**Robot vacuum with mop: product brief**

**Who and why**
- Households with hard floors, rugs and pets want floors vacuumed and damp-mopped in one unattended run.
- A consumer brand sells it under its own name and has it made under contract. It must work with the brand's present charging dock.

**Volume**
- 60,000 a year.

**Size and mass**
- Passes under furniture 105 mm above the floor.
- Body at most 390 mm across; soft bristles may reach past it.
- At most 4.2 kg empty, so that one hand can carry it.

**Cleaning**
- Suction fan rated at 65 W and 8,000 Pa.
- Room for 240 ml of dust and 260 ml of water.
- Cleans along walls and into corners.
- Loosens dried spots instead of only wiping them.

**Driving**
- Maps rooms and cleans them in rows, also in the dark.
- Turns round in narrow gaps without getting stuck.
- Cruises at 0.25 m/s or more and crosses door sills 15 mm high.
- Notices furniture that it touches, from the front or from a flank, and stops at stairs.

**Energy**
- At least 45 minutes at full suction; recharged within 6 hours.
- Dock: 20 V DC, 1.5 A. Its two contacts are 99.4 mm apart and stand 117.3 mm ahead of the docked robot's centre. They meet the robot 10.2 mm above the floor.

**Care**
- The owner empties, refills and clears hair without tools.
- The cloth comes off for washing.

**Environment and standards**
- Indoor use, with dust, hair and splashes from its own water.
- IEC 60335-2-2.

**Maker**
- An injection moulder with hand assembly.
- Its moulds open straight and may have straight slides, but no lifters or unscrewing cores.
- Assembly is by screwdriver, glue and simple presses.

# The design

The robot is drawn on its back: front +y, its own left +x, floor at z = 94. Heights below are above the floor unless marked z.

**What the brief asks of the structure**

At 3.8 kg the robot weighs 37 N. I count on about 17 N on each drive wheel; the caster, the mop and the roller carry the rest. The hardest drive case is the 15 mm sill. A 35 mm wheel radius meets its edge 55° from the vertical, so each wheel needs 17 × sin 55° = 14 N at the tread, or 0.49 N m.

**1. A round drum that turns in its own width**

Two drive wheels stand 1 mm off the centre line, on a 242 mm track. A square front of the same 350 mm width would sweep its corners at 247 mm from the centre; the drum stays within about 175 mm. A side brush reaches the corners instead, some 40 mm past the rim.

The brush clicks onto its shaft, as a screw would send the owner for a tool. The shaft's end is split into two PA6 prongs, 7.5 mm long and with 2.1 mm⁴ of section, which bend in by 0.25 mm. At 1,500 MPa that takes 3 × 1,500 × 2.1 × 0.25 / 7.5³ = 5.6 N each. Over flanks of 45° with a friction of 0.3, a pull of 2 × 5.6 × 1.3 / 0.7 = 21 N frees the brush.

**2. Laser scanner on the roof**

A camera would save height but fails in the dark. The scanner's cap rises 17 mm above the lid, and the total is 94.5 mm. The cap stands on three legs of 7.6 × 7 mm, because it is what strikes low furniture.

**3. Wheels on sprung arms**

The flat underside runs 8 mm above the floor. On a 15 mm sill the body can ride 7 mm high or more, and fixed wheels would then hang in the air. Each wheel therefore swings on a 52 mm arm and drops 30 mm. A tension spring gives 8.6 N at the tyre, half its load. A stronger one could lift the arm off its stop even at the drive's continuous torque; at peak torque the arm can already lift with this one.

The arm is also the gear case. Four stages, (33/12)³ × 34/12, give 58.9:1 from a size 385 brushed motor inside the pivot's sleeve. The wheel gets 0.33 N m continuously and 0.6 N m at peak, against the 0.49 N m needed.

Tooth loads at that peak settle the gears (Lewis factor 0.3):
- Last mesh: 0.6 / 0.0136 = 44 N. At module 0.8 and 4.1 mm face that is 45 MPa. At module 0.5 it would be 115 MPa, too much for glass-filled nylon.
- Third mesh: 26 N, 61 MPa at module 0.5. This is at acetal's limit, so the second and third gears are PA6-GF30.
- Second mesh: 9 N, 22 MPa. The first cluster can be acetal.

The 5 mm steel axle runs in two sintered bushes. The inner one reaches into the hollow hub, so the tyre's middle is only 2.2 mm from that bush's middle.

**4. A roller that follows the floor**

The roller is 39 mm across and 159 mm long, with three rubber blades and three bristle rows. Its deck hinges 42 mm ahead of it and sinks 7°, which is 5 mm at the roller. A gear train of 7.6:1 turns it at 1,200 rpm with 0.05 N m, or 2.6 N at the bristles.

Its square end is tapered beyond a 2.3 mm driving land. With the guard off, the roller tilts 8° and comes out by hand.

**5. One air path through a moving joint**

Air passes the roller, a bellows, the container's flap, cyclone, mesh and HEPA filter, then the fan and six slots at the left rear. A sliding foam joint at the deck would rub and collect hair. I use a silicone bellows with four folds 7.5 mm deep and a 0.55 mm wall, meant to let the deck sink by its own weight. As drawn, its folds close when the mouth is fully blocked. I estimate that at 1.8 kPa, far below the fan's 8, so the folds need stiffening hoops. Their size, and whether the deck still sinks freely, have to be found by test.

**6. Dust and water in one rear drawer**

A container under a roof lid would need a second lid beside the scanner, and its water would have to cross the chassis to the mop. The drawer slides on two straight ledges, clicks behind a ridge and carries the mop underneath. It is polycarbonate, so the owner sees the level.

**7. A cloth that scrubs**

A dragged cloth only wipes. Two spinning pads would need two upright drives in the 18 mm between container and plate. One N30 gear motor with a 1 mm eccentric shakes the whole plate sideways at 10 Hz. I allow 7 N of drag, which takes 7 mN m; the motor gives 14. A pump feeds six 0.8 mm holes over 230 mm.

**8. Touch and stairs**

The bumper slides back 3 mm and also turns on a tongue in front. A push on a flank swings that end in and back, onto that side's switch. Three infrared sensors at the front and front flanks watch for stairs. A switch in each wheel housing reports a dropped wheel.

**9. Energy and wiring**

Eight 18650 cells give 14.4 V and 6.4 Ah. At full suction the robot draws about 7.5 A, so they last 6.4 / 7.5 h = 51 minutes. Two nickel-plated pads at the dock's positions feed a charger, which gives the pack 1.6 A.

Leads run from plugs along the main board's edges. Slack loops serve the wheel pivots and the deck. Leads to the top shell are long enough to plug in with the shell held 80 mm open. Spring contacts serve pump and mop motor, and two tubes carry the water.

**Making**

At about a minute a shot, 60,000 parts take 1,000 machine hours, so one cavity is enough for each large part.
- Chassis, shell, bumper, deck and housings: moulded PC-ABS. Most drawn walls have 0.6° of draft; steel that shuts on steel leans 3 to 4°. That every part leaves its mould with straight slides alone isn't shown yet; it must be checked part by part before the moulds are ordered.
- Gear cases: PA6-GF30. The roller case's bearing seat is milled after moulding.
- Container: PC. Its top and the mop's water rail are glued on, as the maker has no ultrasonic welder. The glue for the PC is free of solvent, which would craze it.
- Guard latches, mop tabs and glides: acetal. Guard, hubs and mop plate: ABS.
- Tyres and side brush: TPE. Dust seal and bellows: silicone. Flat gaskets: die-cut.
- Axles: turned. Caster stem: cold-headed. Charging pads: stamped brass.
- Bought: motors, fan, scanner, pump, pack, filter, switches, bushes, bearing and screws. The mop's own screws are stainless.

**Assembly**

1. Build and run the wheel arms, deck, side brush drive and container.
2. Fit cliff sensors, arms and wheel housings to the chassis, then hook the arm springs on through the housings' slots.
3. Add caster, deck, side brush drive, fan and main board.
4. Plug in the top shell's leads, close it with seven screws from below, then fit bumper and strip.
5. From below add battery, charging pads, hatch, roller, guard and side brush.
6. Slide in the container and clip on the mop.

For service, four screws open the battery hatch and seven release the shell, once drawer and bumper are off.

**Check against the brief**

- Height 105 mm: met, 94.5 mm.
- Width 390 mm: met, about 350 mm over the rubber band.
- Mass 4.2 kg: met, 3.8 kg.
- Fan 65 W, 8,000 Pa: met at the fan. A blocked mouth does not see it, because the bellows closes first; that stays unsolved until the folds are stiffened.
- Dust 240 ml: missed. The room is 121 × 61 mm and 29 to 46 mm deep, about 275 ml; cyclone and funnel take some 85, leaving about 190 ml. Dust needs 50 ml more: a taller container, its wall to the water set back, both to be worked out within the 10 mm of height left.
- Water 260 ml: met, about 300 ml to the brim.
- Walls, corners and dried spots: to be tested.
- Rugs and mopping in one run: missed. Nothing lifts the damp cloth off a rug, so the mop needs a lift, unless the brand agrees to a separate dry run for rugs, which is still to be asked.
- Mapping in the dark: to be tested.
- Turning in gaps: met by the round body; the soft side brush sweeps wider.
- Speed 0.25 m/s: met, 0.30 m/s at 82 rpm.
- Sill 15 mm: missed. Torque is enough and the front lip clears 19 mm, but a standing start needs a grip of tan 55° = 1.4, so it depends on a run-up. The caster is the weak spot: the edge first meets the front of its dome, a face that rises at 60°, which may stop the robot. A run-up at 0.30 m/s lifts it only 0.30² / (2 × 9.81) m = 5 mm, so the tyres need deeper tread and the chassis a ramp on each side of the dome, clear of the stair sensor in front and of the way that the dock's contacts take under the robot. The tread's depth and the ramps' shape have to be found by trials on a sill.
- Touch: met from the front, where 3 mm of travel brings the bumper's rib to 5.7 mm from the switch's holes and the switch trips at 6.6 mm or before; to be tested on the flanks.
- Stairs: missed in reverse, to be tested forward. No sensor looks down at the rear, so the controller reverses only over floor already crossed. As the robot also backs out of its dock after being set there by hand, it needs a stair sensor behind each wheel too, in the gap before the mop, where the fan's exhaust on the left and a shell screw on the right must make room.
- 45 minutes: to be tested; 51 by calculation.
- Recharge in 6 hours: to be tested; 4 hours at full current plus the tail.
- Dock contacts: met in position and height, with pads 99.4 mm apart, 117.3 mm ahead of the centre and 10.2 mm above the floor. Finding and entering the brand's dock is to be tested.
- Care without tools: met for container, filter, roller, cloth and side brush, which a pull of about 21 N takes off. The caster's roller is snapped in; whether a hand can pull it out to clear hair is to be tested.
- Dust, hair and splashes: to be tested, above all at the roller's felt seals and the mop's motor and contacts.
- IEC 60335-2-2: to be tested. The pack has its own protection board, and the dock's input has a 2 A fuse.

**To do next**

The model below doesn't yet have the larger dust room, the deeper tread and the ramps, the stiffened bellows, a lift for the mop (needed unless the brand agrees to the dry run for rugs), or the stair sensors behind the wheels; all must be made and tested before release.

design.py (build123d, millimetres) builds the pieces and their assembly, and ends with product, the parts list, where each made piece names the folder of its shop programs. Its other words: bodies: what moves as one, the first standing still; joins: how the copies of a body hold; joints: a tree, each at 0 in the pose drawn; stops: copies that meet at the end of a range; loops: pins that close a linkage; couples: gears, screws, belts and cables; followers: pushed along until they touch; springs: their two ends; cables: drawn only; order: each copy with the way it comes from, and how far; show: about six seconds of the product at work; along: threaded on before the wire is fixed; bends: pressed aside as the other moves; limbs: a latch, tab or flap that bends as part of its piece; yearly: how many are made in a year; spec: the ratings, loads, sizes and flows of such a product; drives: what moves each axis; tools: tool points with their payload. Part 1 of 5:

FILE: design.py
import functools
import math

from build123d import *


# In use the floor lies at GROUND_Z: tyres and caster stand on it, and the mop and the roller press on it
HEIGHT, GROUND_Z = 94.5, 94

# Moulding
DRAFT, SHUT_OFF, LAND = 0.6, 4, 2.8  # the second is the lean of steel that shuts on steel
FLOOR, WALL, RIB, THIN = 3.2, 2.5, 2.0, 1.5
PLAY = 0.3
BLEND, SMALL_BLEND, LEAST_BLEND = 1, 0.7, 0.5  # inside corners: half the wall, and less where a screw's head or a gear leaves no room
BOSS_D, PILOT, CLEAR = 6.0, 2.3, 3.2  # for ST2.9 screws
SMALL_BOSS_D, SMALL_PILOT, SMALL_CLEAR = 4.6, 1.75, 2.4  # for ST2.2 screws
STIFF_PILOT = 1.95  # the same in glass-filled nylon, and in polycarbonate, which crazes round a tight screw
SUNK_D = 3.8  # head of a countersunk ST2.2
WASHER_T = 0.5
CLIP_D, CLIP_W = 3.2, 0.65  # groove for a DIN 6799 clip 3.2

# Drum
BODY_R, REAR_WALL_R, TOP_Z, RIM_Z, BASE_Z = 173.5, 175, 19, 65, 86  # the bumper stands behind its rubber band
FLAT_R, DISH_R = 108, 112  # the underside is flat to FLAT_R, then curves away to the rim
SIDE_WALL, EDGE_R = 2.2, 2
CEILING, LEDGE_Z = 23.2, 21.3
TRIM_R, TRIM_Z = 157, (16.2, 19.7)
TRIM_PEGS = [(95, 95), (-112, 60), (100, -108), (-60, -135)]
TRIM_PEG_D, TRIM_SLOT = 3, (3.4, 5.4)  # the pegs' slots point at the middle, so that lid and shell may shrink unlike
REAR_R, FRONT_R, FLANGE_R = 172.3, 160.3, 166
SKIRT_Z, FLANGE_Z = 63.5, 65.7
DEEP_SCREWS = [(60, 137.6), (-60, 137.6), (159.5, -22), (-150, -61.5), (-103.8, -40.7), (70, -47.2), (98.5, -128.6)]
DEEP_D, DEEP_Z = 7.5, 52
VENT_COUNT, VENT_Z, VENT_PITCH, VENT_H, VENT_ARC = 6, 28.5, 5.6, 3, (-29, -7)
FLOOR_RIBS = [((-106, 52), (106, 52)), ((-101, -46), (-51, -46)), ((51, -41.5), (108, -41.5)), ((-80, -46), (-80, -55)), ((93, 52), (93, 84)), ((-93, 52), (-93, 81)),
              ((20, 36), (20, 53)), ((-20, 36), (-20, 53)), ((66, 128), (94, 109)), ((66, 128), (88, 133)), ((66, -122), (96, -127)), ((101, -127), (124, -115))]
WEB, WEBS = (3, 5.6), [((-101.6, 121), 130, 64.2), ((153.6, 38.5), 7, 64.2), ((-153.6, 38.5), -7, 64.2), ((87.2, 93.5), 15, 74.4)]  # join walls that all but meet: place, angle, top
CEILING_RIBS = [((-82, 52), (82, 52)), ((-101, -41), (68, -46)), ((-103, -38), (-103, 30)), ((-103, 30), (-82, 52)), ((103, -38), (103, -2)), ((72, -46), (103, -38)),
                ((78, 66), (78, 126)), ((78, 80), (134, 80)), ((-78, 66), (-78, 96)), ((-78, 80), (-118, 80)), ((-56, 136), (56, 136)), ((72, -122), (122, -118))]
INNER_WALL_R, INNER_WALLS = 159.5, [(36, 59), (125, 142)]  # behind the bumper
KEYS, KEY_D = [(-13, 88), (13, 88)], 13
KEYPAD_PINS = [(-27, 88), (27, 88)]

# Bumper
BUMPER_END, BUMPER_SLANT, BUMPER_GAP = (160, -3), 0.35, 5
BUMPER_TRAVEL, BUMPER_Z, BUMPER_WALL = 3, 66, 2.8
BUMPER_SWAY, BUMPER_NOSE, RIB_FACE = 2, 2.5, 6.4  # the swing of its ends to either side, their stops, and the width of its ribs' faces
GUIDE_Y, GUIDE_W = 165, 3  # the tongue in front that it slides and turns on
STRIP_R, STRIP_Z = 163.8, 72.6
STRIP_SCREW_R, STRIP_ANGLES, STRIP_SEAT = 169, (2, 37, 69, 111, 143, 178), 68
STRIP_BOSS_D = (5.3, 4.4)  # at root and tip
BAND_Z, BAND_T = 57, 1.8
SPRING_RIB, SWITCH_RIB = (30, 162), (75, 146.5)  # tips of the ribs inside the bumper
BUMPER_SPRING = (6, 0.45, 17)  # outside, wire, fitted length
BUMPER_SPRING_Z, BUMP_SWITCH_Z = 26.6, 26
WINDOW_Z, FRONT_WINDOW, SIDE_WINDOW = (28, 41), (-24, 24), (83, 97)
EYE_R, EYE_ANGLES, EYE_Z = 163, (90, 149), 31  # dock receiver and wall sensor
EYE_W, EYE_EAR = 14, 12
EYE_RIB = (-7, -1, 3)  # two ribs aim each sensor: their ends along its side, and how far they reach up it

# Cliff sensors
CLIFF_R, CLIFF_L, CLIFF_W = 159, 26, 8
CLIFFS = [(30, 1), (90, 1), (150, -1)]  # angle, and the side on which the screw stands
CLIFF_SCREW, CLIFF_EYE_X, CLIFF_Z, CLIFF_BOARD_T = 17.5, 3.4, 58.5, 1.0
PANE_X, PANE, PANE_Z = 6.2, (10.8, 5.4, 1), 70.3

# Battery hatch and charging pads
HATCH = [(85, 54.5, 10), (85, 101, 20), (65, 111, 3), (65, 132, 6), (36, 132, 3), (33, 125, 1.5)]
HATCH_SCREWS, HATCH_SEAT, HATCH_SINK_D = [(28.2, 118.6), (77.7, 65)], 81.8, 7.5
LABEL = (-57.5, 57.5, 62.5, 92.5, 4)
FINGER_NOTCH = (-9.5, 9.5, 43, 60, 4)
TRAY_Z = 76
PAD_AT, PAD_W, PAD_L, PAD_R, PAD_Z = (49.7, 117.3), 19, 23, 4, 83.8
PAD_T, PAD_LEG_W, PAD_FOOT, PAD_BEND_R = 0.5, 15, 3.5, 0.5
WELL, WELL_Z = (-72, 72, 59.7, 97.9, 3), 45
PACK = (133, 37.5, 37.5)  # eight 18650 cells, 2 x 2 x 2
PLUG_AT, PLUG_SIZE, PLUG_SLOT = (0, 103.5), (25, 7, 7.4), (20, 30, 100.6, 109, 1)  # the pack unplugs under the hatch

# Caster
CASTER_Y, CASTER_WELL_D, CASTER_WELL_Z = 131.5, 44, 60
CASTER_TRAIL, CASTER_R, CASTER_W = 9, 12, 21
CASTER_AXLE_Z = GROUND_Z - CASTER_R
STEM_D, STEM_Z, STEM_BOSS_Z = 4, (47.5, 67), (50, 61)

# Gears, whose teeth and pins run in PTFE grease
PRESSURE_ANGLE, TOOTH_PLAY, SHIFT = 20, 0.06, 0.25
MODULE, FINAL_MODULE = 0.5, 0.8
PINION, WHEEL_TEETH, FINAL_TEETH, IDLER_TEETH, SIDE_TEETH = 12, 33, 34, 32, 48
FACE, STEP, FINAL_FACE = 2.8, 3.1, 4.1  # tooth width, and from one mesh to the next along the pins
GEAR_PIN_D, GEAR_BORE, GEAR_BOSS_D = 2, 2.1, 4
GATE_AT, GATE_WELL_D, GATE_WELL = (3.5, 0), 2.4, 0.6  # the gate's mark lies sunk in a cluster gear's face, which runs close over its case
PINION_FACE = FACE + 0.8
STAGE = MODULE * (PINION + WHEEL_TEETH) / 2

# Motors
CAN_D, CAN_L, SHAFT_D, SHAFT_L = 27.7, 37.8, 2.3, 12  # size 385
MOTOR_BOSS_D, MOTOR_SCREW, ENCODER_PLUG, ENCODER_L = 10, 8, 9.6, 8
FLAT_CAN_D, FLAT_CAN_L, FLAT_SHAFT_D, FLAT_BOSS_D = 32, 19.5, 2, 6.4  # size 500

# Wheel modules
WHEEL_X, WHEEL_D, WHEEL_W, HUB_D = 111.5, 70, 19, 60
TREAD_BLOCKS, TREAD_DEPTH, TYRE_STRETCH = 20, 2.2, 1.3
WHEEL_OPENING = [(109.5, -37.5, 1), (149.6, -37.5, 20), (149.6, 49.5, 1), (133, 49.5, 1), (131, 53, 1), (109.5, 53, 1)]
PIVOT_Y, PIVOT_Z, ARM_ANGLE, ARM_SWING = 50, 49, 50, 39
ARM = 3 * STAGE + FINAL_MODULE * (PINION + FINAL_TEETH) / 2
CASE_X, CASE_H, ARM_END_R, ARM_ROOT_R = 131.2, 15.5, 17, 12.7
SLEEVE_D, SLEEVE_L, STUB_D = 31.7, 26, 7
MOTOR_SEAT, FIRST_PLANE = -0.6, 1.8  # along the axle, from the case's inner side
ARM_PIN_L, ARM_PIN_Z = 14, (0, 1.2, 2.4)  # each pin is shut in between case and cover
CASE_SCREWS = [(-7.7, 0), (28, 9.9), (28, -9.9)]
AXLE_D, AXLE_HUB_D, HUB_BOSS_L = 5, 6, 9
AXLE_HEAD_D, AXLE_HEAD_T, AXLE_SPOT_D = 10, 0.6, 4
AXLE_SQUARE = 3.6
AXLE_BUSHES, BUSH_D, BUSH_L = (-10.5, 4.9), 9, 5
LUG_R, LUG_PEG_D, LUG_PEG_X = 18.5, 4, 134
ARM_SPRING, ARM_SPRING_X = (7, 0.9), 142.6
ANCHOR_Y, ANCHOR, TROUGH_END = -22, (3.2, 3.6), 12  # the bar that the spring hooks on, and the front end of its trough
CROWN_WAY, LEAD_CLIPS, LEAD_Z = (WHEEL_W + 4, 42), [(119, 32), (119, 64)], 27.8  # opening for the tyre, clips for the drop switch's leads
HOOD_Z, HOOD_SCREWS = 23.6, [(155.2, 22), (126, -45), (104.2, 71)]
HOOD_PLAN = [(107, -41.5, 5), (152.5, -41.5, 22), (152.5, 58, 2), (142, 72, 2), (107, 72, 2)]
DROP_SWITCH_Z, DROP_PRESS = 28.6, 9  # the lug presses the lever so many degrees when the wheel hangs right out
ARM_STOP_X = (135.5, 144.5)

# Brush deck, roller and guard
ROLLER_Z, ROLLER_R, BLADE_R, CORE_R, ROLLER_HALF = 72, 19.5, 18, 9, 79.5
ROLLER_ROWS, ROLLER_TWIST, BLADE_NOTCH = 3, 80, 29
ROW_FOOT, ROW_PEG_D, ROW_PEG_Z, COLLAR_L = 1.2, 2.2, (14, 38, 64), 3.5  # each row is pegged into the core, and its ends lie under collars
SQUARE_LAND, SQUARE_TAPER, ROLLER_TILT = 2.3, 10, 8  # the square drives over a short land, so that the roller tilts out of its socket
CHAMBER_R, DECK_HALF, DECK_Z = 20.5, 85, 77.7
DECK_HINGE_Y, DECK_ARM_X, DECK_FLOAT, DECK_STUB_D = 42, (52, 61.7), 7, 4
DECK_REST, DECK_TAB_X, DECK_TAB_L, KEEPER_SCREW = (-72, 0), 44, 6, (72.5, DECK_HINGE_Y)
THROAT, THROAT_Y = (-22, 22, 48, 66.5, 8), -30
FOLDS, FOLD_PITCH, FOLD_DEPTH, BELLOWS_T, SLEEVE_T, SLEEVE_STRETCH = 4, 5, 7.5, 0.55, 1.2, 0.3  # of the suction duct
DRIVE_LEAN, DRIVE_H, DRIVE_PLANE = 28, 12.5, 3.4
DRIVE_EARS, DRIVE_PEGS, COVER_EARS = ([(u, v), (u, -v)] for u, v in ((21, 15.5), (15, 8), (11, 14.5)))
DRIVE_PEG_D, DRIVE_PEG_L, IDLER_BUSH = 3, 2.2, (5, 5)
IDLER_SLOT_L = 2.4  # the cover grips the idler's pin across the line of centres only, where the tooth forces act
BEARING_SEAT_D, BEARING_SEAT_L = 18.98, 5.5  # for a 6800 bearing
SQUARE, CAP_HALF, CAP_L, FELT_D, FELT_T = 5, 5.7, 10, 13.6, 2
GUARD = [(80, -35.5, 1), (83, -32, 1), (102.5, -32, 13), (102.5, 20, 9), (83, 28.5, 6)]
GUARD_SKIRT_Z, GUARD_Z, GUARD_NOSE_Z, GUARD_CREST_Y = 83, 88.5, 86.5, -5
MOUTH, GUARD_DIMPLE = (-81.5, 81.5, -21.5, 19, 1), (84, 91, -12.5, -6)
GUARD_HOOK_X = 50
SCRAPER = [(-21.5, 80), (-20, 80), (-20, 87.3), (-14.2, 89.7), (-14.6, 90.7), (-21.5, 88.7)]
LATCH_X, LATCH_Y, LATCH_TRAVEL = 51.5, -29.5, 2.5
LATCH_POCKET, LATCH_FLOOR = (49, 68, -40, -25, 1), 85
LATCH_SCREW, LATCH_END, LATCH_SPRING = 10.3, 16.5, (4, 0.35, 11)
LATCH_SPRING_Z, LATCH_PEG_D, LATCH_PEG_L = 2.4, 2.9, 7  # the peg keeps the spring while the guard is off
GUARD_STOP = 6  # from the latches to the face that the guard's mouth bears on, which keeps its front barbs hooked

# Side brush
BRUSH_AT, BRUSH_ANGLE, BRUSH_Z = (-109, 97), 55, 75
BRUSH_HUB_D, BRUSH_HUB_H = 24, 9.5
BRUSH_ELBOW, BRUSH_RISE, TUFT_L = (29.5, 13.8), 38, 46.5
FUNNEL_AT, FUNNEL_R, FUNNEL_Z = (-101, 89), 29.5, 74.2
SIDE_Z, SIDE_H, SIDE_TURNS = 55, 10, (10, 40, 60)  # gear case
SIDE_SCREWS = [(-122.1, 83.9), (-93, 84), (-99.5, 118.5)]
HEX_AF, HEX_L = 4.8, 7.5
SNAP_D, SNAP_Z, SNAP_TIP = 4, 8.7, 9.9  # hole in the brush's hub, the ledge round it that the shaft's prongs hook over, and their end
SIDE_JOURNAL_D = 5.64  # at its tip; its drafted root still runs free in the bush when the nylon has swollen
BRUSH_CAP_D, BRUSH_FIN = 13.2, (8.2, 4.5)  # the hard hub; reach and underside of its fins

BAY_Y, BAY_X, BAY_SPLAY = -57.2, 60.3, 4.1
BAY = [(BAY_X, BAY_Y, 8), (66.2, -140, 4), (96, -200, 0), (-207, -200, 0), (-129.5, BAY_Y, 10)]
DUCT_FLANGES, DUCT_FLANGE = [(BAY_Y + 0.1, BAY_Y + 0.8), (BAY_Y + 3, BAY_Y + 4.2)], 3  # hold the suction duct's neck in the bay's wall
TANK_Z, LID_T, PANEL_X = 26, 1.8, (-88.5, 85.5)
RECESS, RECESS_Z = [(-69, -82, 4), (40, -82, 4), (40, -146, 4), (110, -146, 0), (110, -190, 0), (-69, -190, 0)], 68.5
SCOOP_R, SCOOP_ARC, SCOOP_W, SCOOP_Z = 163, (-130, -112), 10, 67.5
ARROW = [(77, -147), (85, -146), (80, -152.5)]  # on the chassis: the way the container comes out
TANK_SCREWS, TANK_SCREW_Z = [(42, -162.5), (-120.5, -117.5)], 67
DUST_ROOM, PARTITION, PUMP_ROOM_X = (-88, 33, -120), 1.6, 0
CYCLONE_AT, CYCLONE_R, CYCLONE_Z, CYCLONE_INLET = (-14, -97), 21, 36, 11
FINDER_D, FINDER_L, MESH_L, MESH_LAP, MESH_T = 22, 12, 22, 4, 0.4  # the cyclone's outlet tube and the mesh cup, which the bin's floor keeps on it
PORT, FUNNEL = (-20, 20, 51.5, 64.5, 6), (30.3, -76)  # the dirty inlet and the funnel behind it
SPIGOT_L, SPIGOT_LEAD = 3.5, 0.7  # round the inlet: it enters the duct's neck and holds it open against the suction
FLAP_LAP, FLAP_T, FLAP_Z, FLAP_LIFT = 1.3, 0.5, 42, 75
FILTER_AT, FILTER_SIZE, FILTER_Z = (49.9, -89.7), (8, 50), (31.7, 75)
FILTER_SEAL, FILTER_SQUEEZE, FILTER_WALL = 4, 1.3, (-31.1, 31.5)
INLAY_AT, INLAY, INLAY_T, INLAY_SCREW = (52.3, -94), (-7.5, 7.5, -46, 33.5, 3), 1.6, (0, 28)
PUMP_AT, PUMP_D, PUMP_L, PUMP_SEAT_D = (30, -146), 16, 27, 18.7
TUBE_D, TUBE_NOTCH, PICKUP_AT = 3, 5.6, (-98, -72, 81.5)
FILL_AT, FILL_D = (-114, -88), 16
OUTLET_AT, CONTACT_AT, BAY_CONTACT = (5, -131), (23.5, -129), (-47, 8)
DETENT_AT, DETENT_L, DETENT_H, DETENT_BEND, LEDGE_END = (48, -146), 17, 1.9, 6.2, -144
RAILS, RAIL_RAMP, LID_TAB = [(69.6, -140), (-145, -79)], (10, 3), (-75, -45, -62, -49.5, 3)  # edge of each ledge, and where the bay's wall slopes away under it

# Fan
FAN_AT, FAN_D, FAN_Z, FAN_CAP_D = (107, -82), 64, (44, 64), 38
FAN_EYE_D, FAN_SEAT_D, FAN_SEAT_Z = 32, 48, 67.5
FAN_NOZZLE = (10, 32, 34)
DUCT_Z, DUCT_HALF, DUCT_MOUTH, DUCT_EARS = (28, 42), 20, -42.5, [(-30, 25), (-30, -25)]
EXHAUST_WALLS = [((133, -48.4), (147, -48.4)), ((146.5, -48.7), (160.5, -31)), ((140.4, -73.2), (141.6, -85))]

# Mop
MOP = [(91.5, -44), (91.5, -75.5), (190, -75.5), (190, -154.5)]
MOP_R, MOP_Z, MOP_SKIRT_Z = 174, 88.5, 77
CLOTH_T, TAPE_T, HEM_W, SEAMS = 5, 1, 4, (-73, -111)
BLOCK, BLOCK_Z = (-23, 23, -176, -155.5, 1.5), (76.5, 87.5)
TAB_X, TAB_Y, TAB_H, TAB_TRAVEL = 30, (-173, -158), 8.8, 3
TAB_SPRING = (5, 0.45, 16)
CARRIER, CARRIER_Z = (-67, 39, -150, -86, 4), (71.5, 73.5)
MOP_STUDS = [(x, y) for x in (-42, 14) for y in (-95, -130)]
MOP_POSTS = [(x, y) for x in (-59, 32.5) for y in (-95, -140)]
MOP_MOTOR, MOP_MOTOR_L, ECCENTRIC, ECCENTRIC_D = (-14, -107, 78.5), 29, 1, 8
GLIDE_D, GLIDE_T, GLIDE_NECK = 10, 1, 4.2
WATER_Y, WATER_W, WATER_HOLES, WATER_PITCH, WATER_HOLE_D = -88, 10, 6, 46, 0.8  # the channel that wets the cloth
LABEL_TAG = (3.5, 12, 0.3)

# Scanner
SCANNER_AT, CAP_D, COLLAR_D, COLLAR_Z = (0, 8), 76, 78, 15
HEAD_D, CAP_LEG_R, CAP_LEG_ANGLES = 58, 34, (90, 210, 330)
CAP_LEG = (7.6, 7)  # along the radius and across it: the legs bear a knock at full speed
SCANNER_EAR_R, SCANNER_Z, BELT_Z = 43, 31, 27
BELT_D, BELT_PULLEYS, BELT_SPAN = 1.5, (48, 12), 48

# Main board
BOARD, BOARD_Z, BOARD_T = (-62, 62, 60, 132, 3), 38.6, 1.6
BOARD_SCREWS = [(45, 78), (-45, 78), (45, 96), (-45, 96), (0, 113)]
SOCKETS = {  # kind, the way it faces, its place along that edge; scanner, container and charging pads each have a plug that fits nowhere else
    "battery": ("VH4", 0, 114), "left cliff": ("PH4", 0, 93), "left drop": ("PH2", 0, 83), "left wheel": ("PH6", 0, 71),
    "right wheel": ("PH6", 180, 71), "right drop": ("PH2", 180, 83), "right cliff": ("PH4", 180, 93),
    "wall": ("PH4", 270, -44), "scanner": ("PH5", 270, -11), "container": ("XH4", 270, 3), "fan": ("VH4", 270, 19), "roller": ("VH2", 270, 35),
    "side brush": ("PH2", 90, -35), "right bump": ("PH2", 90, -27), "charge": ("XH2", 90, -18), "dock": ("PH4", 90, -7),
    "front cliff": ("PH4", 90, 12), "left bump": ("PH2", 90, 26), "speaker": ("PH2", 90, 38),
}
SOCKET_SIZES = {"PH2": (5.9, 7.6, 4.8), "PH4": (9.9, 7.6, 4.8), "PH5": (11.9, 7.6, 4.8), "PH6": (13.9, 7.6, 4.8),
                "XH2": (7.4, 11.5, 6.1), "XH4": (12.4, 11.5, 6.1), "VH2": (7.9, 15, 8.5), "VH4": (15.8, 15, 8.5)}  # JST
PIN_PITCH, PIN_ROW, CLIFF_PLUG_H = {"PH": 2, "XH": 2.5, "VH": 3.96}, {"PH": 1.4, "XH": 2.3, "VH": 1.4}, 8
SPEAKER_AT, SPEAKER_D, SPEAKER_Z = (103, 97), 28, 68
COMPUTER_AT, ANTENNA_AT = (-43, 111.5), (-90, -15)  # the antenna lies on the ceiling, 25 mm from any metal

# Microswitch 13 x 6
SWITCH_SIZE, SWITCH_PINS = (12.8, 6.5, 5.8), [(-3.25, 0), (3.25, 0)]
LEVER_HINGE, LEVER_L, LEVER_LIFT, LEVER_TIP = (-5.4, 5.3), 10.8, 12.5, (4.5, 7.8)

SLOPE = math.tan(math.radians(DRAFT))


# ---------------------------------------------------------------- outlines and drafted features


def polar(r, angle, centre=(0, 0)):
    return centre[0] + r * math.cos(math.radians(angle)), centre[1] + r * math.sin(math.radians(angle))


def both(*spots):
    """The spots on the left, then on the right."""
    return [(side * x, y) for side in (1, -1) for x, y in spots]


def whole(half):
    """The corners of a symmetric outline, from those of its left half."""
    return [*half, *[(-c[0], *c[1:]) for c in reversed(half)]]


def turned(at, angle, z=0):
    return Pos(at[0], at[1], z) * Rot(0, 0, angle)


def spot(place, x=0, y=0, z=0):
    return tuple((place * Pos(x, y, z)).position)


def outline(*corners):
    """A polygon whose corners are (x, y) or (x, y, radius)."""
    points, ends, edges = [Vector(*c[:2]) for c in corners], [], []
    for k, (corner, p) in enumerate(zip(corners, points)):
        radius = corner[2] if len(corner) > 2 else 0
        back, ahead = (points[k - 1] - p).normalized(), (points[(k + 1) % len(points)] - p).normalized()
        half = math.radians(back.get_angle(ahead)) / 2
        crown = p + (back + ahead).normalized() * radius * (1 / math.sin(half) - 1) if radius else None
        ends.append((p + back * radius / math.tan(half), crown, p + ahead * radius / math.tan(half)))
    for before, (start, crown, end) in zip(ends[-1:] + ends, ends):
        edges.append(Edge.make_line(before[2], start))
        if crown is not None:
            edges.append(Edge.make_three_point_arc(start, crown, end))
    face = Face(Wire(edges))
    return face if face.normal_at().Z > 0 else -face


def rect(x0, x1, y0, y1, r=0):
    return outline((x0, y0, r), (x1, y0, r), (x1, y1, r), (x0, y1, r))


def around(at, w, h, r=0):
    return rect(at[0] - w / 2, at[0] + w / 2, at[1] - h / 2, at[1] + h / 2, r)


def disc(d, at=(0, 0)):
    return Face(Wire.make_circle(d / 2, Plane((*at, 0))))


def hexagon(af):
    return outline(*[polar(af / math.sqrt(3), 60 * k) for k in range(6)])


def oval(a, b, ra, rb=None):
    """Two circles and the tangents between them."""
    rb = rb or ra
    way = math.degrees(math.atan2(b[1] - a[1], b[0] - a[0]))
    spread = math.degrees(math.acos((ra - rb) / math.dist(a, b)))
    p = [polar(ra, way + t, a) for t in (spread, 180, -spread)] + [polar(rb, way + t, b) for t in (-spread, 0, spread)]
    return Face(Wire([Edge.make_three_point_arc(*p[:3]), Edge.make_line(p[2], p[3]), Edge.make_three_point_arc(*p[3:]), Edge.make_line(p[5], p[0])]))


def slot(width, length):
    """Round-ended, along x."""
    return oval(*both(((length - width) / 2, 0)), width / 2)


def grown(face, by):
    wire = face.faces()[0].outer_wire()
    return Face(wire.offset_2d(by, kind=Kind.INTERSECTION) if abs(by) > 1e-6 else wire)


def prism(face, z0, z1, grow=0, draft=DRAFT):
    """The outline at z0, which narrows by the draft on its way to z1."""
    foot = grown(face, grow)
    if not draft:
        return Solid.extrude(foot.moved(Pos(0, 0, z0)), (0, 0, z1 - z0))
    tip = grown(face, grow - abs(z1 - z0) * math.tan(math.radians(draft)))
    return Solid.make_loft([foot.outer_wire().moved(Pos(0, 0, z0)), tip.outer_wire().moved(Pos(0, 0, z1))], ruled=True)


def pad(face, z0, z1, grow=0, draft=DRAFT):
    add(prism(face, z0, z1, grow, draft))


def pocket(face, z0, z1, grow=0, draft=DRAFT):
    add(prism(face, z0, z1, grow, draft), mode=Mode.SUBTRACT)


def trim(face, z0, z1, grow=0, draft=DRAFT):
    add(prism(face, z0, z1, grow, draft), mode=Mode.INTERSECT)


def cone(at, d0, d1, z0, z1):
    base = Plane((at[0], at[1], z0), x_dir=(1, 0, 0), z_dir=(0, 0, z1 - z0))
    return Solid.make_cylinder(d0 / 2, abs(z1 - z0), base) if d0 == d1 else Solid.make_cone(d0 / 2, d1 / 2, abs(z1 - z0), base)


def boss(spots, d, z0, z1, mode=Mode.ADD):
    """Drafted round bosses from their root at z0 to their tip at z1, where they are d across."""
    add([cone(at, d + 2 * SLOPE * abs(z1 - z0), d, z0, z1) for at in spots], mode=mode)


def sink(spots, d, z0, z1):
    """Drafted round pockets from their mouth at z0 to their floor at z1, where they are d across."""
    boss(spots, d, z0, z1, Mode.SUBTRACT)


def stud(spots, d, z0, z1):
    add([cone(at, d, d, z0, z1) for at in spots])


def bore(spots, d, z0, z1, lead=0):
    """Straight holes from z0 to z1, with a lead-in chamfer at z0."""
    add([cone(at, d, d, z0, z1) for at in spots], mode=Mode.SUBTRACT)
    if lead:
        add([cone(at, d + 2 * lead, d, z0, z0 + math.copysign(lead, z1 - z0)) for at in spots], mode=Mode.SUBTRACT)


def pilot(spots, d, z0, z1, lead=0):
    """Drafted holes for thread-forming screws, d across at their mouth z0."""
    add([cone(at, d, d - 2 * SLOPE * abs(z1 - z0), z0, z1) for at in spots], mode=Mode.SUBTRACT)
    if lead:
        add([cone(at, d + 2 * lead, d - 0.2, z0, z0 + math.copysign(lead + 0.1, z1 - z0)) for at in spots], mode=Mode.SUBTRACT)


def seat(spots, d, z0, z1, lead=0.3):
    """Seats for bushes and shafts: a lead-in at z0, draft, and a straight land that ends at z1."""
    length = abs(z1 - z0)
    mouth = d / 2 + (length - LAND) * SLOPE
    hole = spun((0, 0), (mouth + lead, 0), (mouth, lead), (d / 2, length - LAND), (d / 2, length), (0, length))
    add([Plane((*at, z0), x_dir=(1, 0, 0), z_dir=(0, 0, z1 - z0)) * hole for at in spots], mode=Mode.SUBTRACT)


def blend(builder, radius, where):
    """Rounds the inside corners whose middles lie there."""
    sides = {}
    for face in builder.faces():
        for edge in face.edges():
            if where(edge @ 0.5):
                sides.setdefault(edge, []).append((face.normal_at(edge @ 0.5), edge % 0.5))
    fillet([edge for edge, ((first, way), *others) in sides.items() if others and first.cross(others[0][0]).dot(way) < -0.3], radius)


def on_level(*heights):
    return lambda point: any(abs(point.Z - z) < 0.001 for z in heights)


def basin(face, z0, z1, radius, grow=0):
    """A pocket whose floor runs into its walls in a radius."""
    tool = prism(face, z0, z1, grow)
    add(tool.fillet(radius, tool.faces().sort_by(Axis.Z)[0 if z1 < z0 else -1].edges()), mode=Mode.SUBTRACT)


def spun(*corners):
    """A profile of (radius, z) corners, turned about z."""
    return Solid.revolve(Plane.XZ * outline(*corners), 360, Axis.Z)


def along_x(face, x0, x1, grow=0, draft=DRAFT):
    """A prism of an outline drawn in y and z."""
    return Plane.YZ * prism(face, x0, x1, grow, draft)


def along_y(face, y0, y1, grow=0, draft=DRAFT):
    """A prism of an outline drawn in x and z."""
    return Plane.XZ * prism(face, -y0, -y1, grow, draft)


def mirrored(part):
    with BuildPart() as other:
        add(mirror(part, about=Plane.YZ, mode=Mode.PRIVATE))
    return other.part


ORIGIN = [(0, 0)]
FLIP = Rot(180, 0, 0)


# ---------------------------------------------------------------- places that several pieces share

LUG_OUT = polar(LUG_R, 270 - ARM_SWING / 2, (PIVOT_Y, PIVOT_Z))
AXLE_IN = polar(ARM, 180 - ARM_ANGLE + ARM_SWING, (PIVOT_Y, PIVOT_Z))  # when the robot stands on its wheels
CROWN_AT = (WHEEL_X + WHEEL_W / 2, AXLE_IN[0])
ARM_PINS = [(k * STAGE, 0) for k in (1, 2, 3)]
PUMP_END = RECESS_Z - RIB - PUMP_L
IDLER_AT = MODULE * (IDLER_TEETH + WHEEL_TEETH) / 2
DRIVE_PINS = [(IDLER_AT + MODULE * (IDLER_TEETH + PINION) / 2, 0), (IDLER_AT, 0)]
DRIVE_MOTOR = (DRIVE_PINS[0][0] + STAGE, 0)
DRIVE_SCREW = (DRIVE_MOTOR[0] + 7.7, 0)
DRIVE_FRAME = Plane((DECK_HALF, 0, ROLLER_Z), x_dir=(0, *polar(1, DRIVE_LEAN - 90)), z_dir=(1, 0, 0)).location
SIDE_SECOND = polar(MODULE * (PINION + SIDE_TEETH) / 2, SIDE_TURNS[0], BRUSH_AT)
SIDE_FIRST = polar(STAGE, SIDE_TURNS[1], SIDE_SECOND)
SIDE_MOTOR = polar(STAGE, SIDE_TURNS[2], SIDE_FIRST)
SIDE_ROOMS = [(BRUSH_AT, 26), (SIDE_SECOND, 18.6), (SIDE_FIRST, 18.6), (SIDE_MOTOR, 22.5)]
SIDE_MOTOR_SCREWS = [polar(MOTOR_SCREW, SIDE_TURNS[2] + t, SIDE_MOTOR) for t in (90, 270)]
STRIP_SCREWS = [polar(STRIP_SCREW_R, a) for a in STRIP_ANGLES]
CLIFF_FRAMES = [turned(polar(CLIFF_R, a), a - 90) for a, _ in CLIFFS]
CLIFF_SCREWS = [spot(frame, -way * CLIFF_SCREW)[:2] for frame, (_, way) in zip(CLIFF_FRAMES, CLIFFS)]
EYE_FRAMES = [turned(polar(EYE_R, a), a - 90, EYE_Z) for a in EYE_ANGLES]
EYE_SCREWS = [spot(frame, 0, -EYE_EAR)[:2] for frame in EYE_FRAMES]
BUMP_SWITCHES = [(x - LEVER_TIP[0], y - LEVER_TIP[1] - 0.9) for x, y in both(SWITCH_RIB)]
DROP_SWITCH = (LUG_PEG_X + 1.5 - LEVER_TIP[0], LUG_OUT[0] - LUG_PEG_D / 2 - polar(LEVER_L, LEVER_LIFT - DROP_PRESS, LEVER_HINGE)[1] - 0.15)
TROUGH_SCREWS = both((SPRING_RIB[0] + 8, SPRING_RIB[1] - 10))
CAP_LEGS = [polar(CAP_LEG_R, a, SCANNER_AT) for a in CAP_LEG_ANGLES]
SCANNER_EARS = [polar(SCANNER_EAR_R, a) for a in (50, 130, 230, 310)]
SCANNER_SCREWS = [(x + SCANNER_AT[0], y + SCANNER_AT[1]) for x, y in SCANNER_EARS]
DUCT_FRAME, FILTER_FRAME, INLAY_FRAME = (turned(at, BAY_SPLAY) for at in (FAN_AT, FILTER_AT, INLAY_AT))
DUCT_SCREWS = [spot(DUCT_FRAME, *at)[:2] for at in DUCT_EARS]
BAY_WALL = DUCT_FRAME * Pos(DUCT_MOUTH - 2.2, 0, 0)  # the container's left side
DECK_HINGE_Z = DECK_Z - RIB / 2
DECK_REAR = GUARD[0][1] + PLAY
DECK_TAB_Z = BASE_Z - WALL - polar(DECK_HINGE_Y - DECK_REAR + DECK_TAB_L, DECK_FLOAT)[1]
KEEPER_Z = DECK_HINGE_Z - DECK_STUB_D / 2 - 0.15
FRONT_LEGS = both((GUARD_HOOK_X, GUARD[-1][1] - 0.8))


# ---------------------------------------------------------------- the outer form


@functools.cache
def dish(depth):
    """All that lies behind the underside, from a depth below it."""
    knee = (FLAT_R, BASE_Z - DISH_R)
    crown, middle, end = (polar(DISH_R - depth, a, knee) for a in (90, 69, 48))
    with BuildPart() as form:
        with BuildSketch(Plane.XZ):
            with BuildLine():
                Polyline(end, (end[0], 0), (0, 0), (0, crown[1]), crown)
                ThreePointArc(crown, middle, end)
            make_face()
        revolve(axis=Axis.Z)
    return form.part.rotate(Axis.Z, -100)


@functools.cache
def underside(depth):
    """The dish with the shallow funnel round the side brush."""
    r, way = math.hypot(*FUNNEL_AT), math.degrees(math.atan2(FUNNEL_AT[1], FUNNEL_AT[0]))
    tilt = math.degrees(math.asin((r - FLAT_R) / DISH_R))
    mouth = turned(FUNNEL_AT, way, polar(DISH_R, 90 - tilt)[1] + BASE_Z - DISH_R + 0.5 - depth) * Rot(0, tilt, 0)
    floor = turned(BRUSH_AT, way, FUNNEL_Z - depth)
    with BuildPart() as form:
        add(dish(depth))
        loft([floor * disc(BRUSH_HUB_D + 3 + 0.5 * depth), mouth * disc(2 * FUNNEL_R + 0.5 * depth)], ruled=True, mode=Mode.SUBTRACT)
    return form.part


def side_r(z):
    return BODY_R - (RIM_Z - z) * SLOPE


def rear_r(z):
    return REAR_WALL_R - (RIM_Z - z) * SLOPE


def drum(inset, z0=0, z1=90, wall=side_r):
    """All that lies within the side wall, from an inset behind its face."""
    return cone((0, 0), 2 * (wall(z0) - inset), 2 * (wall(z1) - inset), z0, z1).rotate(Axis.Z, -100)


def half_zone(way, back=0):
    """All ahead of (1) or behind (-1) the slanted gap at the bumper's ends."""
    x, y = BUMPER_END[0], BUMPER_END[1] - back
    return outline(*whole([(x - 10, y + 10 * BUMPER_SLANT), (x + 40, y - 40 * BUMPER_SLANT), (x + 40, way * 200)]))


# Where their moulds part, the side walls' ends are crossed from the outer corner at the rim to the inner one at the top: radius and height of both
SHELL_PARTING = [(rear_r(z) - inset, z) for inset, z in ((0.1, RIM_Z - 0.6), (SIDE_WALL + 0.1, TOP_Z + WALL + 1.1))]
BUMPER_PARTING = [(side_r(z) - inset, z) for inset, z in ((0.1, BUMPER_Z), (BUMPER_WALL + 0.1, TOP_Z + RIB + 0.1))]


def wall_ends(way, back, parting):
    """Cuts a side wall off at the gap. Each end has draft toward the top, and inside the parting a bevel with draft toward the rim."""
    run, rim = Vector(1, -BUMPER_SLANT).normalized(), parting[0][1]
    out, ridge = Vector(run.Y, -run.X) * way, []
    for r, z in parting:
        start = Vector(BUMPER_END[0], BUMPER_END[1] - back, 0) + out * (PLAY - (rim + 1 - z) * SLOPE)
        ridge.append(start + run * (math.sqrt(r ** 2 - start.cross(run).length ** 2) - start.dot(run)) + (0, 0, z))
    up = ridge[1] - ridge[0]
    foot, across = ridge[0] + up / up.Z, run * up.dot(run) + out * (2 * SLOPE * up.Z)
    bevel = Solid.extrude(Face(Wire.make_polygon([foot - across * 0.3, foot + across * 1.3, foot + across * 1.3 + out * 4])), ridge[1] - foot)
    trim(half_zone(way, back), rim + 1, TOP_Z - 1, PLAY)
    add([bevel, bevel.mirror(Plane.YZ)], mode=Mode.SUBTRACT)


@functools.cache
def chassis_plan():
    with BuildSketch() as plan:
        Circle(REAR_R, mode=Mode.ADD)
        add(half_zone(-1, BUMPER_GAP), mode=Mode.INTERSECT)
        add(turned((0, 0), -90) * disc(2 * FRONT_R))
        add([frame * outline(*whole([(CLIFF_L / 2 + 4.5, -2), (CLIFF_L / 2 + 1.5, CLIFF_W / 2 + 1.7)])) for frame in CLIFF_FRAMES])
    return plan.sketch.face()


def rib_ways(spots):
    """The room that the bumper's ribs sweep."""
    half = RIB_FACE / 2 + BUMPER_SWAY + PLAY
    return [rect(x - half, x + half, y - PLAY - BUMPER_TRAVEL, y + 15) for x, y in spots]


def screw_rib_ways():
    """The same for its screw bosses. The two at its ends centre it and end its travel. A push on a flank turns it about its tongue: that end swings in and back, and presses that side's switch."""
    ways, r, slope = [], STRIP_BOSS_D[0] / 2 + 0.02, BUMPER_SWAY / BUMPER_TRAVEL
    for x, y in STRIP_SCREWS[1:-1]:
        inner = x - math.copysign(r + BUMPER_SWAY + PLAY, x)
        ways.append(rect(*sorted((inner, x + math.copysign(12, x))), y - r - 0.8 - BUMPER_TRAVEL, y + r + 11))
    x, y = STRIP_SCREWS[0]
    flank = lambda dy: (x - BUMPER_NOSE - r * math.hypot(1, slope) + slope * dy, y + dy, r)
    cam = [(x + 12, y + r, 0), flank(r), flank(-r - BUMPER_TRAVEL), (x + 12, y - r - BUMPER_TRAVEL, 0)]
    return ways + [outline(*[(side * x, y, radius) for x, y, radius in cam]) for side in (1, -1)]


# ---------------------------------------------------------------- chassis, shell and covers


@functools.cache
def wheel_well():
    """The walls round a wheel, with the lower halves of the arm's two bearings."""
    plan = outline(*HOOD_PLAN)
    with BuildPart() as well:
        pad(plan, BASE_Z, PIVOT_Z, 0.4)
        for at, inward in zip(HOOD_SCREWS, (180, 90, 0)):
            pad(oval(at, polar(4, inward, at), BOSS_D / 2), BASE_Z, PIVOT_Z, 0.4)
        pocket(plan, PIVOT_Z, BASE_Z + 1, -WALL + PLAY)
        pocket(hood_front(), PIVOT_Z, BASE_Z + 1)
        add(arm_bearings(), mode=Mode.SUBTRACT)
    return well.part


def arm_stop(x):
    """A rib ahead of the wheel's opening, on which the flank of the gear case lands when the wheel hangs out."""
    lean = 90 - ARM_ANGLE - math.degrees(math.asin((ARM_END_R - ARM_ROOT_R) / ARM))
    foot = polar(ARM_ROOT_R - (abs(x) - CASE_X - 1) * SLOPE + 0.02, lean, (PIVOT_Y, PIVOT_Z))
    near, far = (polar(reach, lean + 90, foot) for reach in (18, 12))
    with BuildPart() as rib:
        pad(rect(x - 1.2, x + 1.2, near[0], far[0] + 4), BASE_Z, far[1] - 1)
        add(along_x(outline(near, far, (far[0] + 5, far[1]), (far[0] + 5, BASE_Z), (near[0] - 1, BASE_Z), (near[0] - 1, near[1] + 1.4)), x - 2, x + 2, 0, 0), mode=Mode.INTERSECT)
    return rib.part


def hood_front():
    """A wheel's housing is open toward the front."""
    return rect(WHEEL_OPENING[0][0] - 0.4, 170, HOOD_PLAN[2][1] - 1, 90)


def arm_bearings():
    pivot = (PIVOT_Y, PIVOT_Z)
    return [along_x(disc(SLEEVE_D, pivot), 100, WHEEL_X, 0, 0), along_x(disc(STUB_D + PLAY, pivot), 145, 160, 0, 0)]


@functools.cache
def chassis_room(depth):
    """The room inside the chassis, out to a depth below its outer faces."""
    with BuildPart() as room:
        add(underside(depth))
        trim(chassis_plan(), SKIRT_Z, BASE_Z + 4, -0.8 * depth)
    return room.part


def chassis_walls():
    """The bay's wall, the tray and the battery's well, which take the knocks of container and battery."""
    with BuildPart() as walls:
        pad(outline(*whole(HATCH)), BASE_Z, TRAY_Z - RIB, WALL)
        pad(rect(*WELL), TRAY_Z, WELL_Z - RIB, 2.2)
        blend(walls, BLEND, on_level(TRAY_Z - RIB))
        pad(outline(*BAY), BASE_Z, TANK_Z + PLAY, 3)
        add(chassis_limit(), mode=Mode.INTERSECT)
    return walls.part


@functools.cache
def chassis_limit():
    """How far walls and ribs reach: into the chassis' skin, and up to the shell."""
    with BuildSketch() as reach:
        Circle(REAR_R - 0.3)
        add(half_zone(-1, BUMPER_GAP + 0.5), mode=Mode.INTERSECT)
        add(turned((0, 0), -90) * disc(2 * FLANGE_R - 1))
    with BuildPart() as limit:
        add(chassis_room(WALL / 2))
        pad(reach.sketch, SKIRT_Z + 0.5, CEILING)
    return limit.part


def chassis_ribs():
    """Wells, ribs and bosses on the inner side of the chassis."""
    caster = [(0, CASTER_Y)]
    with BuildPart() as ribs:
        add([wheel_well(), mirrored(wheel_well())])
        add([arm_stop(side * x) for side in (1, -1) for x in ARM_STOP_X])
        pad(rect(*FINGER_NOTCH), BASE_Z, TRAY_Z + 2, RIB)
        boss(caster, CASTER_WELL_D + 3.6, BASE_Z, CASTER_WELL_Z - RIB)
        boss(caster, 2 * STEM_D, CASTER_WELL_Z, STEM_BOSS_Z[0])
        boss(DEEP_SCREWS, DEEP_D + 3, BASE_Z, DEEP_Z - RIB)
        boss(BOARD_SCREWS[:4], SMALL_BOSS_D + 0.6, WELL_Z, BOARD_Z)
        boss(BOARD_SCREWS[4:], SMALL_BOSS_D, CASTER_WELL_Z, BOARD_Z)
        boss(both(*HATCH_SCREWS), BOSS_D, TRAY_Z, TRAY_Z - 5)
        boss(SIDE_SCREWS, BOSS_D, BASE_Z, SIDE_Z + RIB)
        for at, angle, top in WEBS:
            with Locations(turned(at, angle)):
                pad(around((0, 0), *WEB), BASE_Z, top)
        boss(CLIFF_SCREWS, SMALL_BOSS_D, BASE_Z, CLIFF_Z)
        with Locations(*CLIFF_FRAMES):
            pad(around((0, 0), CLIFF_L, CLIFF_W, 1.5), BASE_Z, SKIRT_Z, 1.8)
        boss(both(KEEPER_SCREW), BOSS_D, BASE_Z, KEEPER_Z)
        for at in both((DECK_ARM_X[1] + PLAY + WALL / 2, DECK_HINGE_Y)):  # saddles of the deck's hinge
            pad(around(at, WALL, 11), BASE_Z, KEEPER_Z)
            pocket(around(at, 5, DECK_STUB_D + PLAY), KEEPER_Z, DECK_HINGE_Z + DECK_STUB_D / 2 + 0.15)
        for a, b in FLOOR_RIBS:
            pad(oval(a, b, 1.1), BASE_Z, FUNNEL_Z - 3)
        pad(oval((69.5, -143), (PANEL_X[1] + 1, -147.2), 1.4), BASE_Z, TANK_Z + PLAY)  # behind the rear panel's end
        for a, b in EXHAUST_WALLS:
            pad(oval(a, b, 1.3), BASE_Z - 4, CEILING + 1)
        for at, d, top, rest in ((FAN_AT, FAN_SEAT_D, FAN_Z[1] + 1, FAN_SEAT_Z), (SPEAKER_AT, SPEAKER_D - 0.1, SPEAKER_Z, SPEAKER_Z + 2.6)):
            boss([at], d + 3.6, BASE_Z, top)
            sink([at], d - 0.3, top, BASE_Z)
            with Locations(at), PolarLocations(d / 2 - 1.2, 6, 15):
                pad(around((0, 0), 4.4, 1.8), BASE_Z, rest)
        add(chassis_limit(), mode=Mode.INTERSECT)
    return ribs.part


def side_drive_notch():
    way = math.degrees(math.atan2(BRUSH_AT[1], BRUSH_AT[0]))
    return turned(BRUSH_AT, way) * prism(rect(9, 15, -9.5, 9.5, 1), SKIRT_Z - 1, SIDE_Z + SIDE_H + 2.2)

def make_chassis():
    caster, above = [(0, CASTER_Y)], BASE_Z + 1
    with BuildPart() as hollow:
        add(underside(FLOOR))
        trim(chassis_plan(), SKIRT_Z - 1, above, -RIB)
    with BuildPart() as chassis:
        add(chassis_room(0))
        with BuildPart(mode=Mode.ADD):  # flange under the bumper's strip
            pad(disc(2 * FLANGE_R), SKIRT_Z, FLANGE_Z, draft=0)
            trim(half_zone(1, BUMPER_GAP + 2), 0, above, draft=0)
            for way in screw_rib_ways():
                pocket(way, 0, above, 0.3, 0)
        add(hollow.part, mode=Mode.SUBTRACT)
        add(chassis_walls())
        blend(chassis, BLEND, lambda p: p.Z > FLANGE_Z + 1 and (p.Y < BAY_Y + 5 or FRONT_R - RIB - 0.2 < math.hypot(p.X, p.Y) < FRONT_R - RIB + 0.1))  # bay's wall and skirt
        blend(chassis, SMALL_BLEND, lambda p: p.Z > TRAY_Z - RIB + 0.1 and abs(p.X) < HATCH[0][0] + 5 and HATCH[0][1] - 5 < p.Y < HATCH[3][1] + 4)  # tray
        chassis.part = chassis.part.fuse(chassis_ribs())
        # openings for the container, the wheels, the brush deck and the cliff sensors
        pocket(outline(*BAY), TOP_Z, above, 0.7)
        for side in (1, -1):
            pocket(outline(*[(side * x, y, r) for x, y, r in WHEEL_OPENING]), SKIRT_Z + 3, above, 0.2)
        pocket(outline(*whole([(x, y, r + 1) for x, y, r in GUARD])), BASE_Z - FLOOR - 0.5, above, 1.5)
        for at in both((DECK_TAB_X, GUARD[0][1] - 3.5)):  # the deck's lower stops
            pocket(around(at, 10, 8), BASE_Z - FLOOR - 1, BASE_Z - WALL, draft=0)
        with Locations(*CLIFF_FRAMES):
            pocket(around((0, 0), CLIFF_L, CLIFF_W, 1.5), SKIRT_Z - 1, above, 0.15)
            pocket(around((0, 0), CLIFF_L + 3, CLIFF_W), CLIFF_Z - 2, SKIRT_Z, 0.22)
        pocket(around((0, BAY_Y), 2 * THROAT[1] + 2.6, 10), TOP_Z, THROAT[3] + 1.2, 0.5)
        pocket(around((0, BAY_Y), 2 * (THROAT[1] + DUCT_FLANGE + PLAY), 2 * (DUCT_FLANGES[0][1] - BAY_Y)), THROAT[3] + DUCT_FLANGE + PLAY, TOP_Z, draft=-DRAFT)
        with Locations(BAY_WALL):
            pocket(around((0, 0), 10, 2 * DUCT_HALF + 1.5), TOP_Z, DUCT_Z[1] + 1)
            pocket(around((0, BAY_CONTACT[0]), 10, 12.4), TOP_Z, TANK_Z + BAY_CONTACT[1] + 0.5)
        for x, y in RAILS:  # lead-ins for the container's ledges
            run, drop = RAIL_RAMP
            add(along_x(outline((y, TANK_Z), (y - run, TANK_Z + drop), (y - 2 * run, TANK_Z + drop), (y - 2 * run, TANK_Z)), x - 9, x + 5, 0, 0), mode=Mode.SUBTRACT)
        with BuildPart(mode=Mode.SUBTRACT):
            pad(outline(*ARROW), SKIRT_Z, above, draft=0)
            add(dish(0.3), mode=Mode.SUBTRACT)
        add(side_drive_notch(), mode=Mode.SUBTRACT)
        # tray under the hatch, battery well, caster recess
        basin(outline(*whole(HATCH)), above, TRAY_Z, BLEND, PLAY)
        pocket(rect(*FINGER_NOTCH), above, TRAY_Z + 4)
        basin(rect(*WELL), above, WELL_Z, BLEND, PLAY)
        with Locations(turned((0, CASTER_Y), -90)):
            basin(disc(CASTER_WELL_D - 0.4), above, CASTER_WELL_Z, BLEND, (above - CASTER_WELL_Z) * SLOPE)
        boss(caster, 2 * STEM_D, CASTER_WELL_Z - 1, STEM_BOSS_Z[1])
        seat(caster, STEM_D + 0.1, STEM_BOSS_Z[1], STEM_BOSS_Z[0], 0.5)
        for at in both(*[((PACK[0] / 2 + WELL[1]) / 2 + 0.6, y) for y in (69, 83)]):  # ribs at the battery's ends
            pad(around(at, WELL[1] - PACK[0] / 2 + 1, 2.2), WELL_Z - 1, TRAY_Z - 2)
        pad(around(PLUG_AT, *PLUG_SIZE[:2]), TRAY_Z - 1, TRAY_Z + 1.2, 1.5)  # cradle of the battery's plug
        pocket(around(PLUG_AT, *PLUG_SIZE[:2]), TRAY_Z + 1.2, TRAY_Z, 0.15)
        pocket(rect(*PLUG_SLOT), TRAY_Z, TRAY_Z - RIB - BLEND, draft=0)
        boss(both(*HATCH_SCREWS), BOSS_D, TRAY_Z - 1, HATCH_SEAT - THIN)
        pilot(both(*HATCH_SCREWS), PILOT, HATCH_SEAT - THIN, TRAY_Z - 5, 0.4)
        for at in both(PAD_AT):  # pedestals of the charging pads
            pad(around(at, PAD_W - 2.4, PAD_L - 2, 3), TRAY_Z - 1, PAD_Z - PAD_T)
            pocket(around(at, PAD_W - 6, PAD_L - 5.6, 1.5), TRAY_Z - RIB - 0.5, PAD_Z - PAD_T - RIB)
        bore(both((PAD_AT[0] - PAD_W / 2 - 2, PAD_AT[1])), 2.6, TRAY_Z, TRAY_Z - RIB)
        # screw holes
        sink(DEEP_SCREWS, DEEP_D - 0.6, above, DEEP_Z)
        bore(DEEP_SCREWS, CLEAR, DEEP_Z, DEEP_Z - RIB)
        sink([BRUSH_AT], 14.2, SKIRT_Z, above)
        pilot(both(*HOOD_SCREWS), PILOT, PIVOT_Z, PIVOT_Z + 18, 0.4)
        pilot(SIDE_SCREWS, PILOT, SIDE_Z + RIB, SIDE_Z + 17, 0.4)
        pilot(both(KEEPER_SCREW), PILOT, KEEPER_Z, BASE_Z - WALL, 0.4)
        pilot(CLIFF_SCREWS, SMALL_PILOT, CLIFF_Z, CLIFF_Z + 6.2, 0.3)
        pilot(BOARD_SCREWS[:4], SMALL_PILOT, BOARD_Z, WELL_Z - 0.9, 0.3)
        pilot(BOARD_SCREWS[4:], SMALL_PILOT, BOARD_Z, BOARD_Z + 12, 0.3)
    return chassis.part


def vent_cutters():
    """The exhaust slots, which run out in a ramp at each end."""
    (start, end), r = VENT_ARC, REAR_WALL_R
    plan = outline(polar(r + 0.5, start - 0.4), polar(r - 3.5, start + 2.2), polar(r - 3.5, end - 2.6), polar(r + 0.5, end + 0.4), (r + 12, polar(r, end)[1] + 3), (r + 12, polar(r, start)[1] - 3))
    heights = [VENT_Z + k * VENT_PITCH for k in range(VENT_COUNT)]
    return [prism(plan, z - 2.5, z + 2.5, 0, 0) & along_x(around((-50, z), 120, VENT_H), r + 14, 140, 0.3) for z in heights]


def bay_cutters():
    """The opening for the container and its rear panel."""
    return [prism(plan, RIM_Z + 1, TANK_Z - LID_T - PLAY, grow) for plan, grow in ((outline(*BAY), 1.1), (rect(0, PANEL_X[1], -200, -100), 0.5))]


def switch_seat(at, side, floor, z, depth):
    """A peg for the outer hole of a microswitch, and a boss for the screw in its inner one."""
    peg, screw = ([(at[0] + way * side * SWITCH_PINS[1][0], at[1])] for way in (1, -1))
    stud(peg, 1.9, z, z + 4.5)
    boss(screw, 4, floor, z)
    pilot(screw, 1.45, z, z - depth)


def make_shell():
    """The top of the drum with the rear half of its side wall."""
    bed, bead = TRIM_Z[1], TRIM_R + PLAY
    with BuildPart() as rear:
        add(spun((bead - 2, bed), (bead, bed), (bead, TOP_Z), (rear_r(TOP_Z), TOP_Z, EDGE_R), (rear_r(RIM_Z - 0.6), RIM_Z - 0.6), (REAR_WALL_R - 0.6, RIM_Z), (REAR_WALL_R - SIDE_WALL, RIM_Z),
                 (rear_r(bed) - SIDE_WALL, TOP_Z + WALL, 1), (bead + 3.5, TOP_Z + WALL), (bead + 1.5, CEILING), (bead - 2, CEILING)).rotate(Axis.Z, 90))
        wall_ends(-1, BUMPER_GAP, SHELL_PARTING)
        add(bay_cutters(), mode=Mode.SUBTRACT)
    with BuildPart() as shell:
        pad(disc(2 * (side_r(TOP_Z) - BUMPER_WALL - BUMPER_SWAY - 2 * PLAY), (0, BUMPER_SWAY - BUMPER_TRAVEL)), LEDGE_Z, CEILING, draft=0)  # ledge under the bumper
        trim(half_zone(1, BUMPER_GAP + 1), 0, RIM_Z, draft=0)
        for way in screw_rib_ways() + rib_ways(both(SPRING_RIB, SWITCH_RIB)) + [oval((0, GUIDE_Y - BUMPER_TRAVEL - PLAY), (0, BODY_R), (GUIDE_W + PLAY) / 2)]:
            pocket(way, TOP_Z, CEILING + 1, draft=0)
        add(spun((0, bed), (bead, bed), (bead, TOP_Z), (bead + WALL, TOP_Z), (bead + WALL, TOP_Z + WALL), (bead + 1.5, CEILING), (0, CEILING)).rotate(Axis.Z, 90))
        add(rear.part)
        add(vent_cutters(), mode=Mode.SUBTRACT)
        # collar round the scanner
        boss([SCANNER_AT], COLLAR_D, bed + 1, COLLAR_Z)
        sink([SCANNER_AT], COLLAR_D - 2 * RIB, CEILING, COLLAR_Z + RIB)
        bore([SCANNER_AT], HEAD_D + 3, COLLAR_Z, CEILING)
        bore(CAP_LEGS, CLEAR, COLLAR_Z, CEILING)
        sink(KEYS, KEY_D + 0.6, CEILING, bed)
        with Locations(*[turned((x, y), math.degrees(math.atan2(y, x))) for x, y in TRIM_PEGS]):
            pocket(slot(*TRIM_SLOT), bed, CEILING)
        for at in both(CROWN_AT):  # room over the tyres, under the trim lid
            pocket(around(at, CROWN_WAY[0], CROWN_WAY[1] - 8, 2), CEILING, bed)
        # bosses and ribs
        for a, b in CEILING_RIBS:
            pad(oval(a, b, 1), CEILING - 1, CEILING + 6)
        for start, end in INNER_WALLS:
            with BuildPart(mode=Mode.ADD):
                add(spun((INNER_WALL_R - 1.4, CEILING - 1), (INNER_WALL_R + 1.4, CEILING - 1), (INNER_WALL_R + 1.1, PIVOT_Z), (INNER_WALL_R - 1.1, PIVOT_Z)))
                trim(outline((0, 0), polar(200, start), polar(200, end)), TOP_Z, RIM_Z)
        for spots, z in ((DEEP_SCREWS, DEEP_Z - RIB), (SCANNER_SCREWS, SCANNER_Z), (DUCT_SCREWS, DUCT_Z[1] - RIB)):
            boss(spots, BOSS_D - 0.4, TOP_Z + WALL, z)
            pilot(spots, PILOT, z, max(z - 19, CEILING - 0.5), 0.4)
        trough = BUMPER_SPRING_Z + BUMPER_SPRING[0] / 2 + 0.4
        for spots, z in ((TROUGH_SCREWS, trough), (EYE_SCREWS, EYE_Z)):
            boss(spots, SMALL_BOSS_D, CEILING - 1, z)
            pilot(spots, SMALL_PILOT, z, CEILING, 0.3)
        with Locations(*EYE_FRAMES):
            for x, _ in both(((EYE_W + RIB) / 2, 0)):
                pad(oval((x, EYE_RIB[0]), (x, EYE_RIB[1]), RIB / 2), CEILING - 1 - EYE_Z, EYE_RIB[2])
        for x, y in both(SPRING_RIB):
            back = y - BUMPER_SPRING[2]
            pad(rect(x - 4.9, x + 4.9, back - RIB, y - BUMPER_TRAVEL - 0.5), CEILING - 1, trough)
            pocket(rect(x - 3.3, x + 3.3, back - 0.05, y), trough, CEILING)
        for at, side in zip(BUMP_SWITCHES, (1, -1)):
            pad(around((at[0], at[1] + 0.4), 11, 3.2), CEILING - 1, BUMP_SWITCH_Z)
            switch_seat(at, side, CEILING - 1, BUMP_SWITCH_Z, 4.8)
        stud(KEYPAD_PINS, 3.2, CEILING, CEILING + 2.5)
        (x, y), peak, runner = DETENT_AT, TANK_Z - LID_T - DETENT_H, TANK_Z - LID_T - PLAY  # the ridge that the container clicks behind
        pocket(rect(x - 4, x + 4, y - 2.2, y + 3.6), CEILING, peak - PLAY, draft=0)
        end = -math.sqrt((REAR_WALL_R - THIN) ** 2 - x ** 2)
        add(along_x(outline((y - 0.65, peak - PLAY), (y - 2.25, runner), (end, runner), (end, TOP_Z + RIB), (y - 0.65, TOP_Z + RIB)), x - 1.2, x + 1.2, 0, 0))
        pad(around((0, BAY_Y + 1.6), 2 * THROAT[1] + 2, 1.8), CEILING - 1, THROAT[2] - 1.2)  # holds the duct in its notch
        with Locations(turned(DECK_REST, 0), turned(DECK_REST, 90)):  # the deck's upper stops: over its trough and over its gear case
            pad(around((0, 0), 8, RIB), CEILING - 1, ROLLER_Z - CHAMBER_R - RIB)
        x, y, z = spot(DRIVE_FRAME, *DRIVE_MOTOR, DRIVE_H / 2)
        pad(around((x, y), 8, RIB), CEILING - 1, z - ARM_ROOT_R)
    return shell.part


def make_trim_lid():
    """Glossy lid over the shell."""
    top, bed = TRIM_Z
    with BuildPart() as lid:
        add(spun((0, top), (TRIM_R - 0.1, top, EDGE_R), (TRIM_R, bed), (0, bed)))
        sink([SCANNER_AT], COLLAR_D + 0.7, top, bed)
        sink(KEYS, KEY_D + 0.6, top, bed)
        stud(TRIM_PEGS, TRIM_PEG_D, bed, bed + 2.5)
    return lid.part
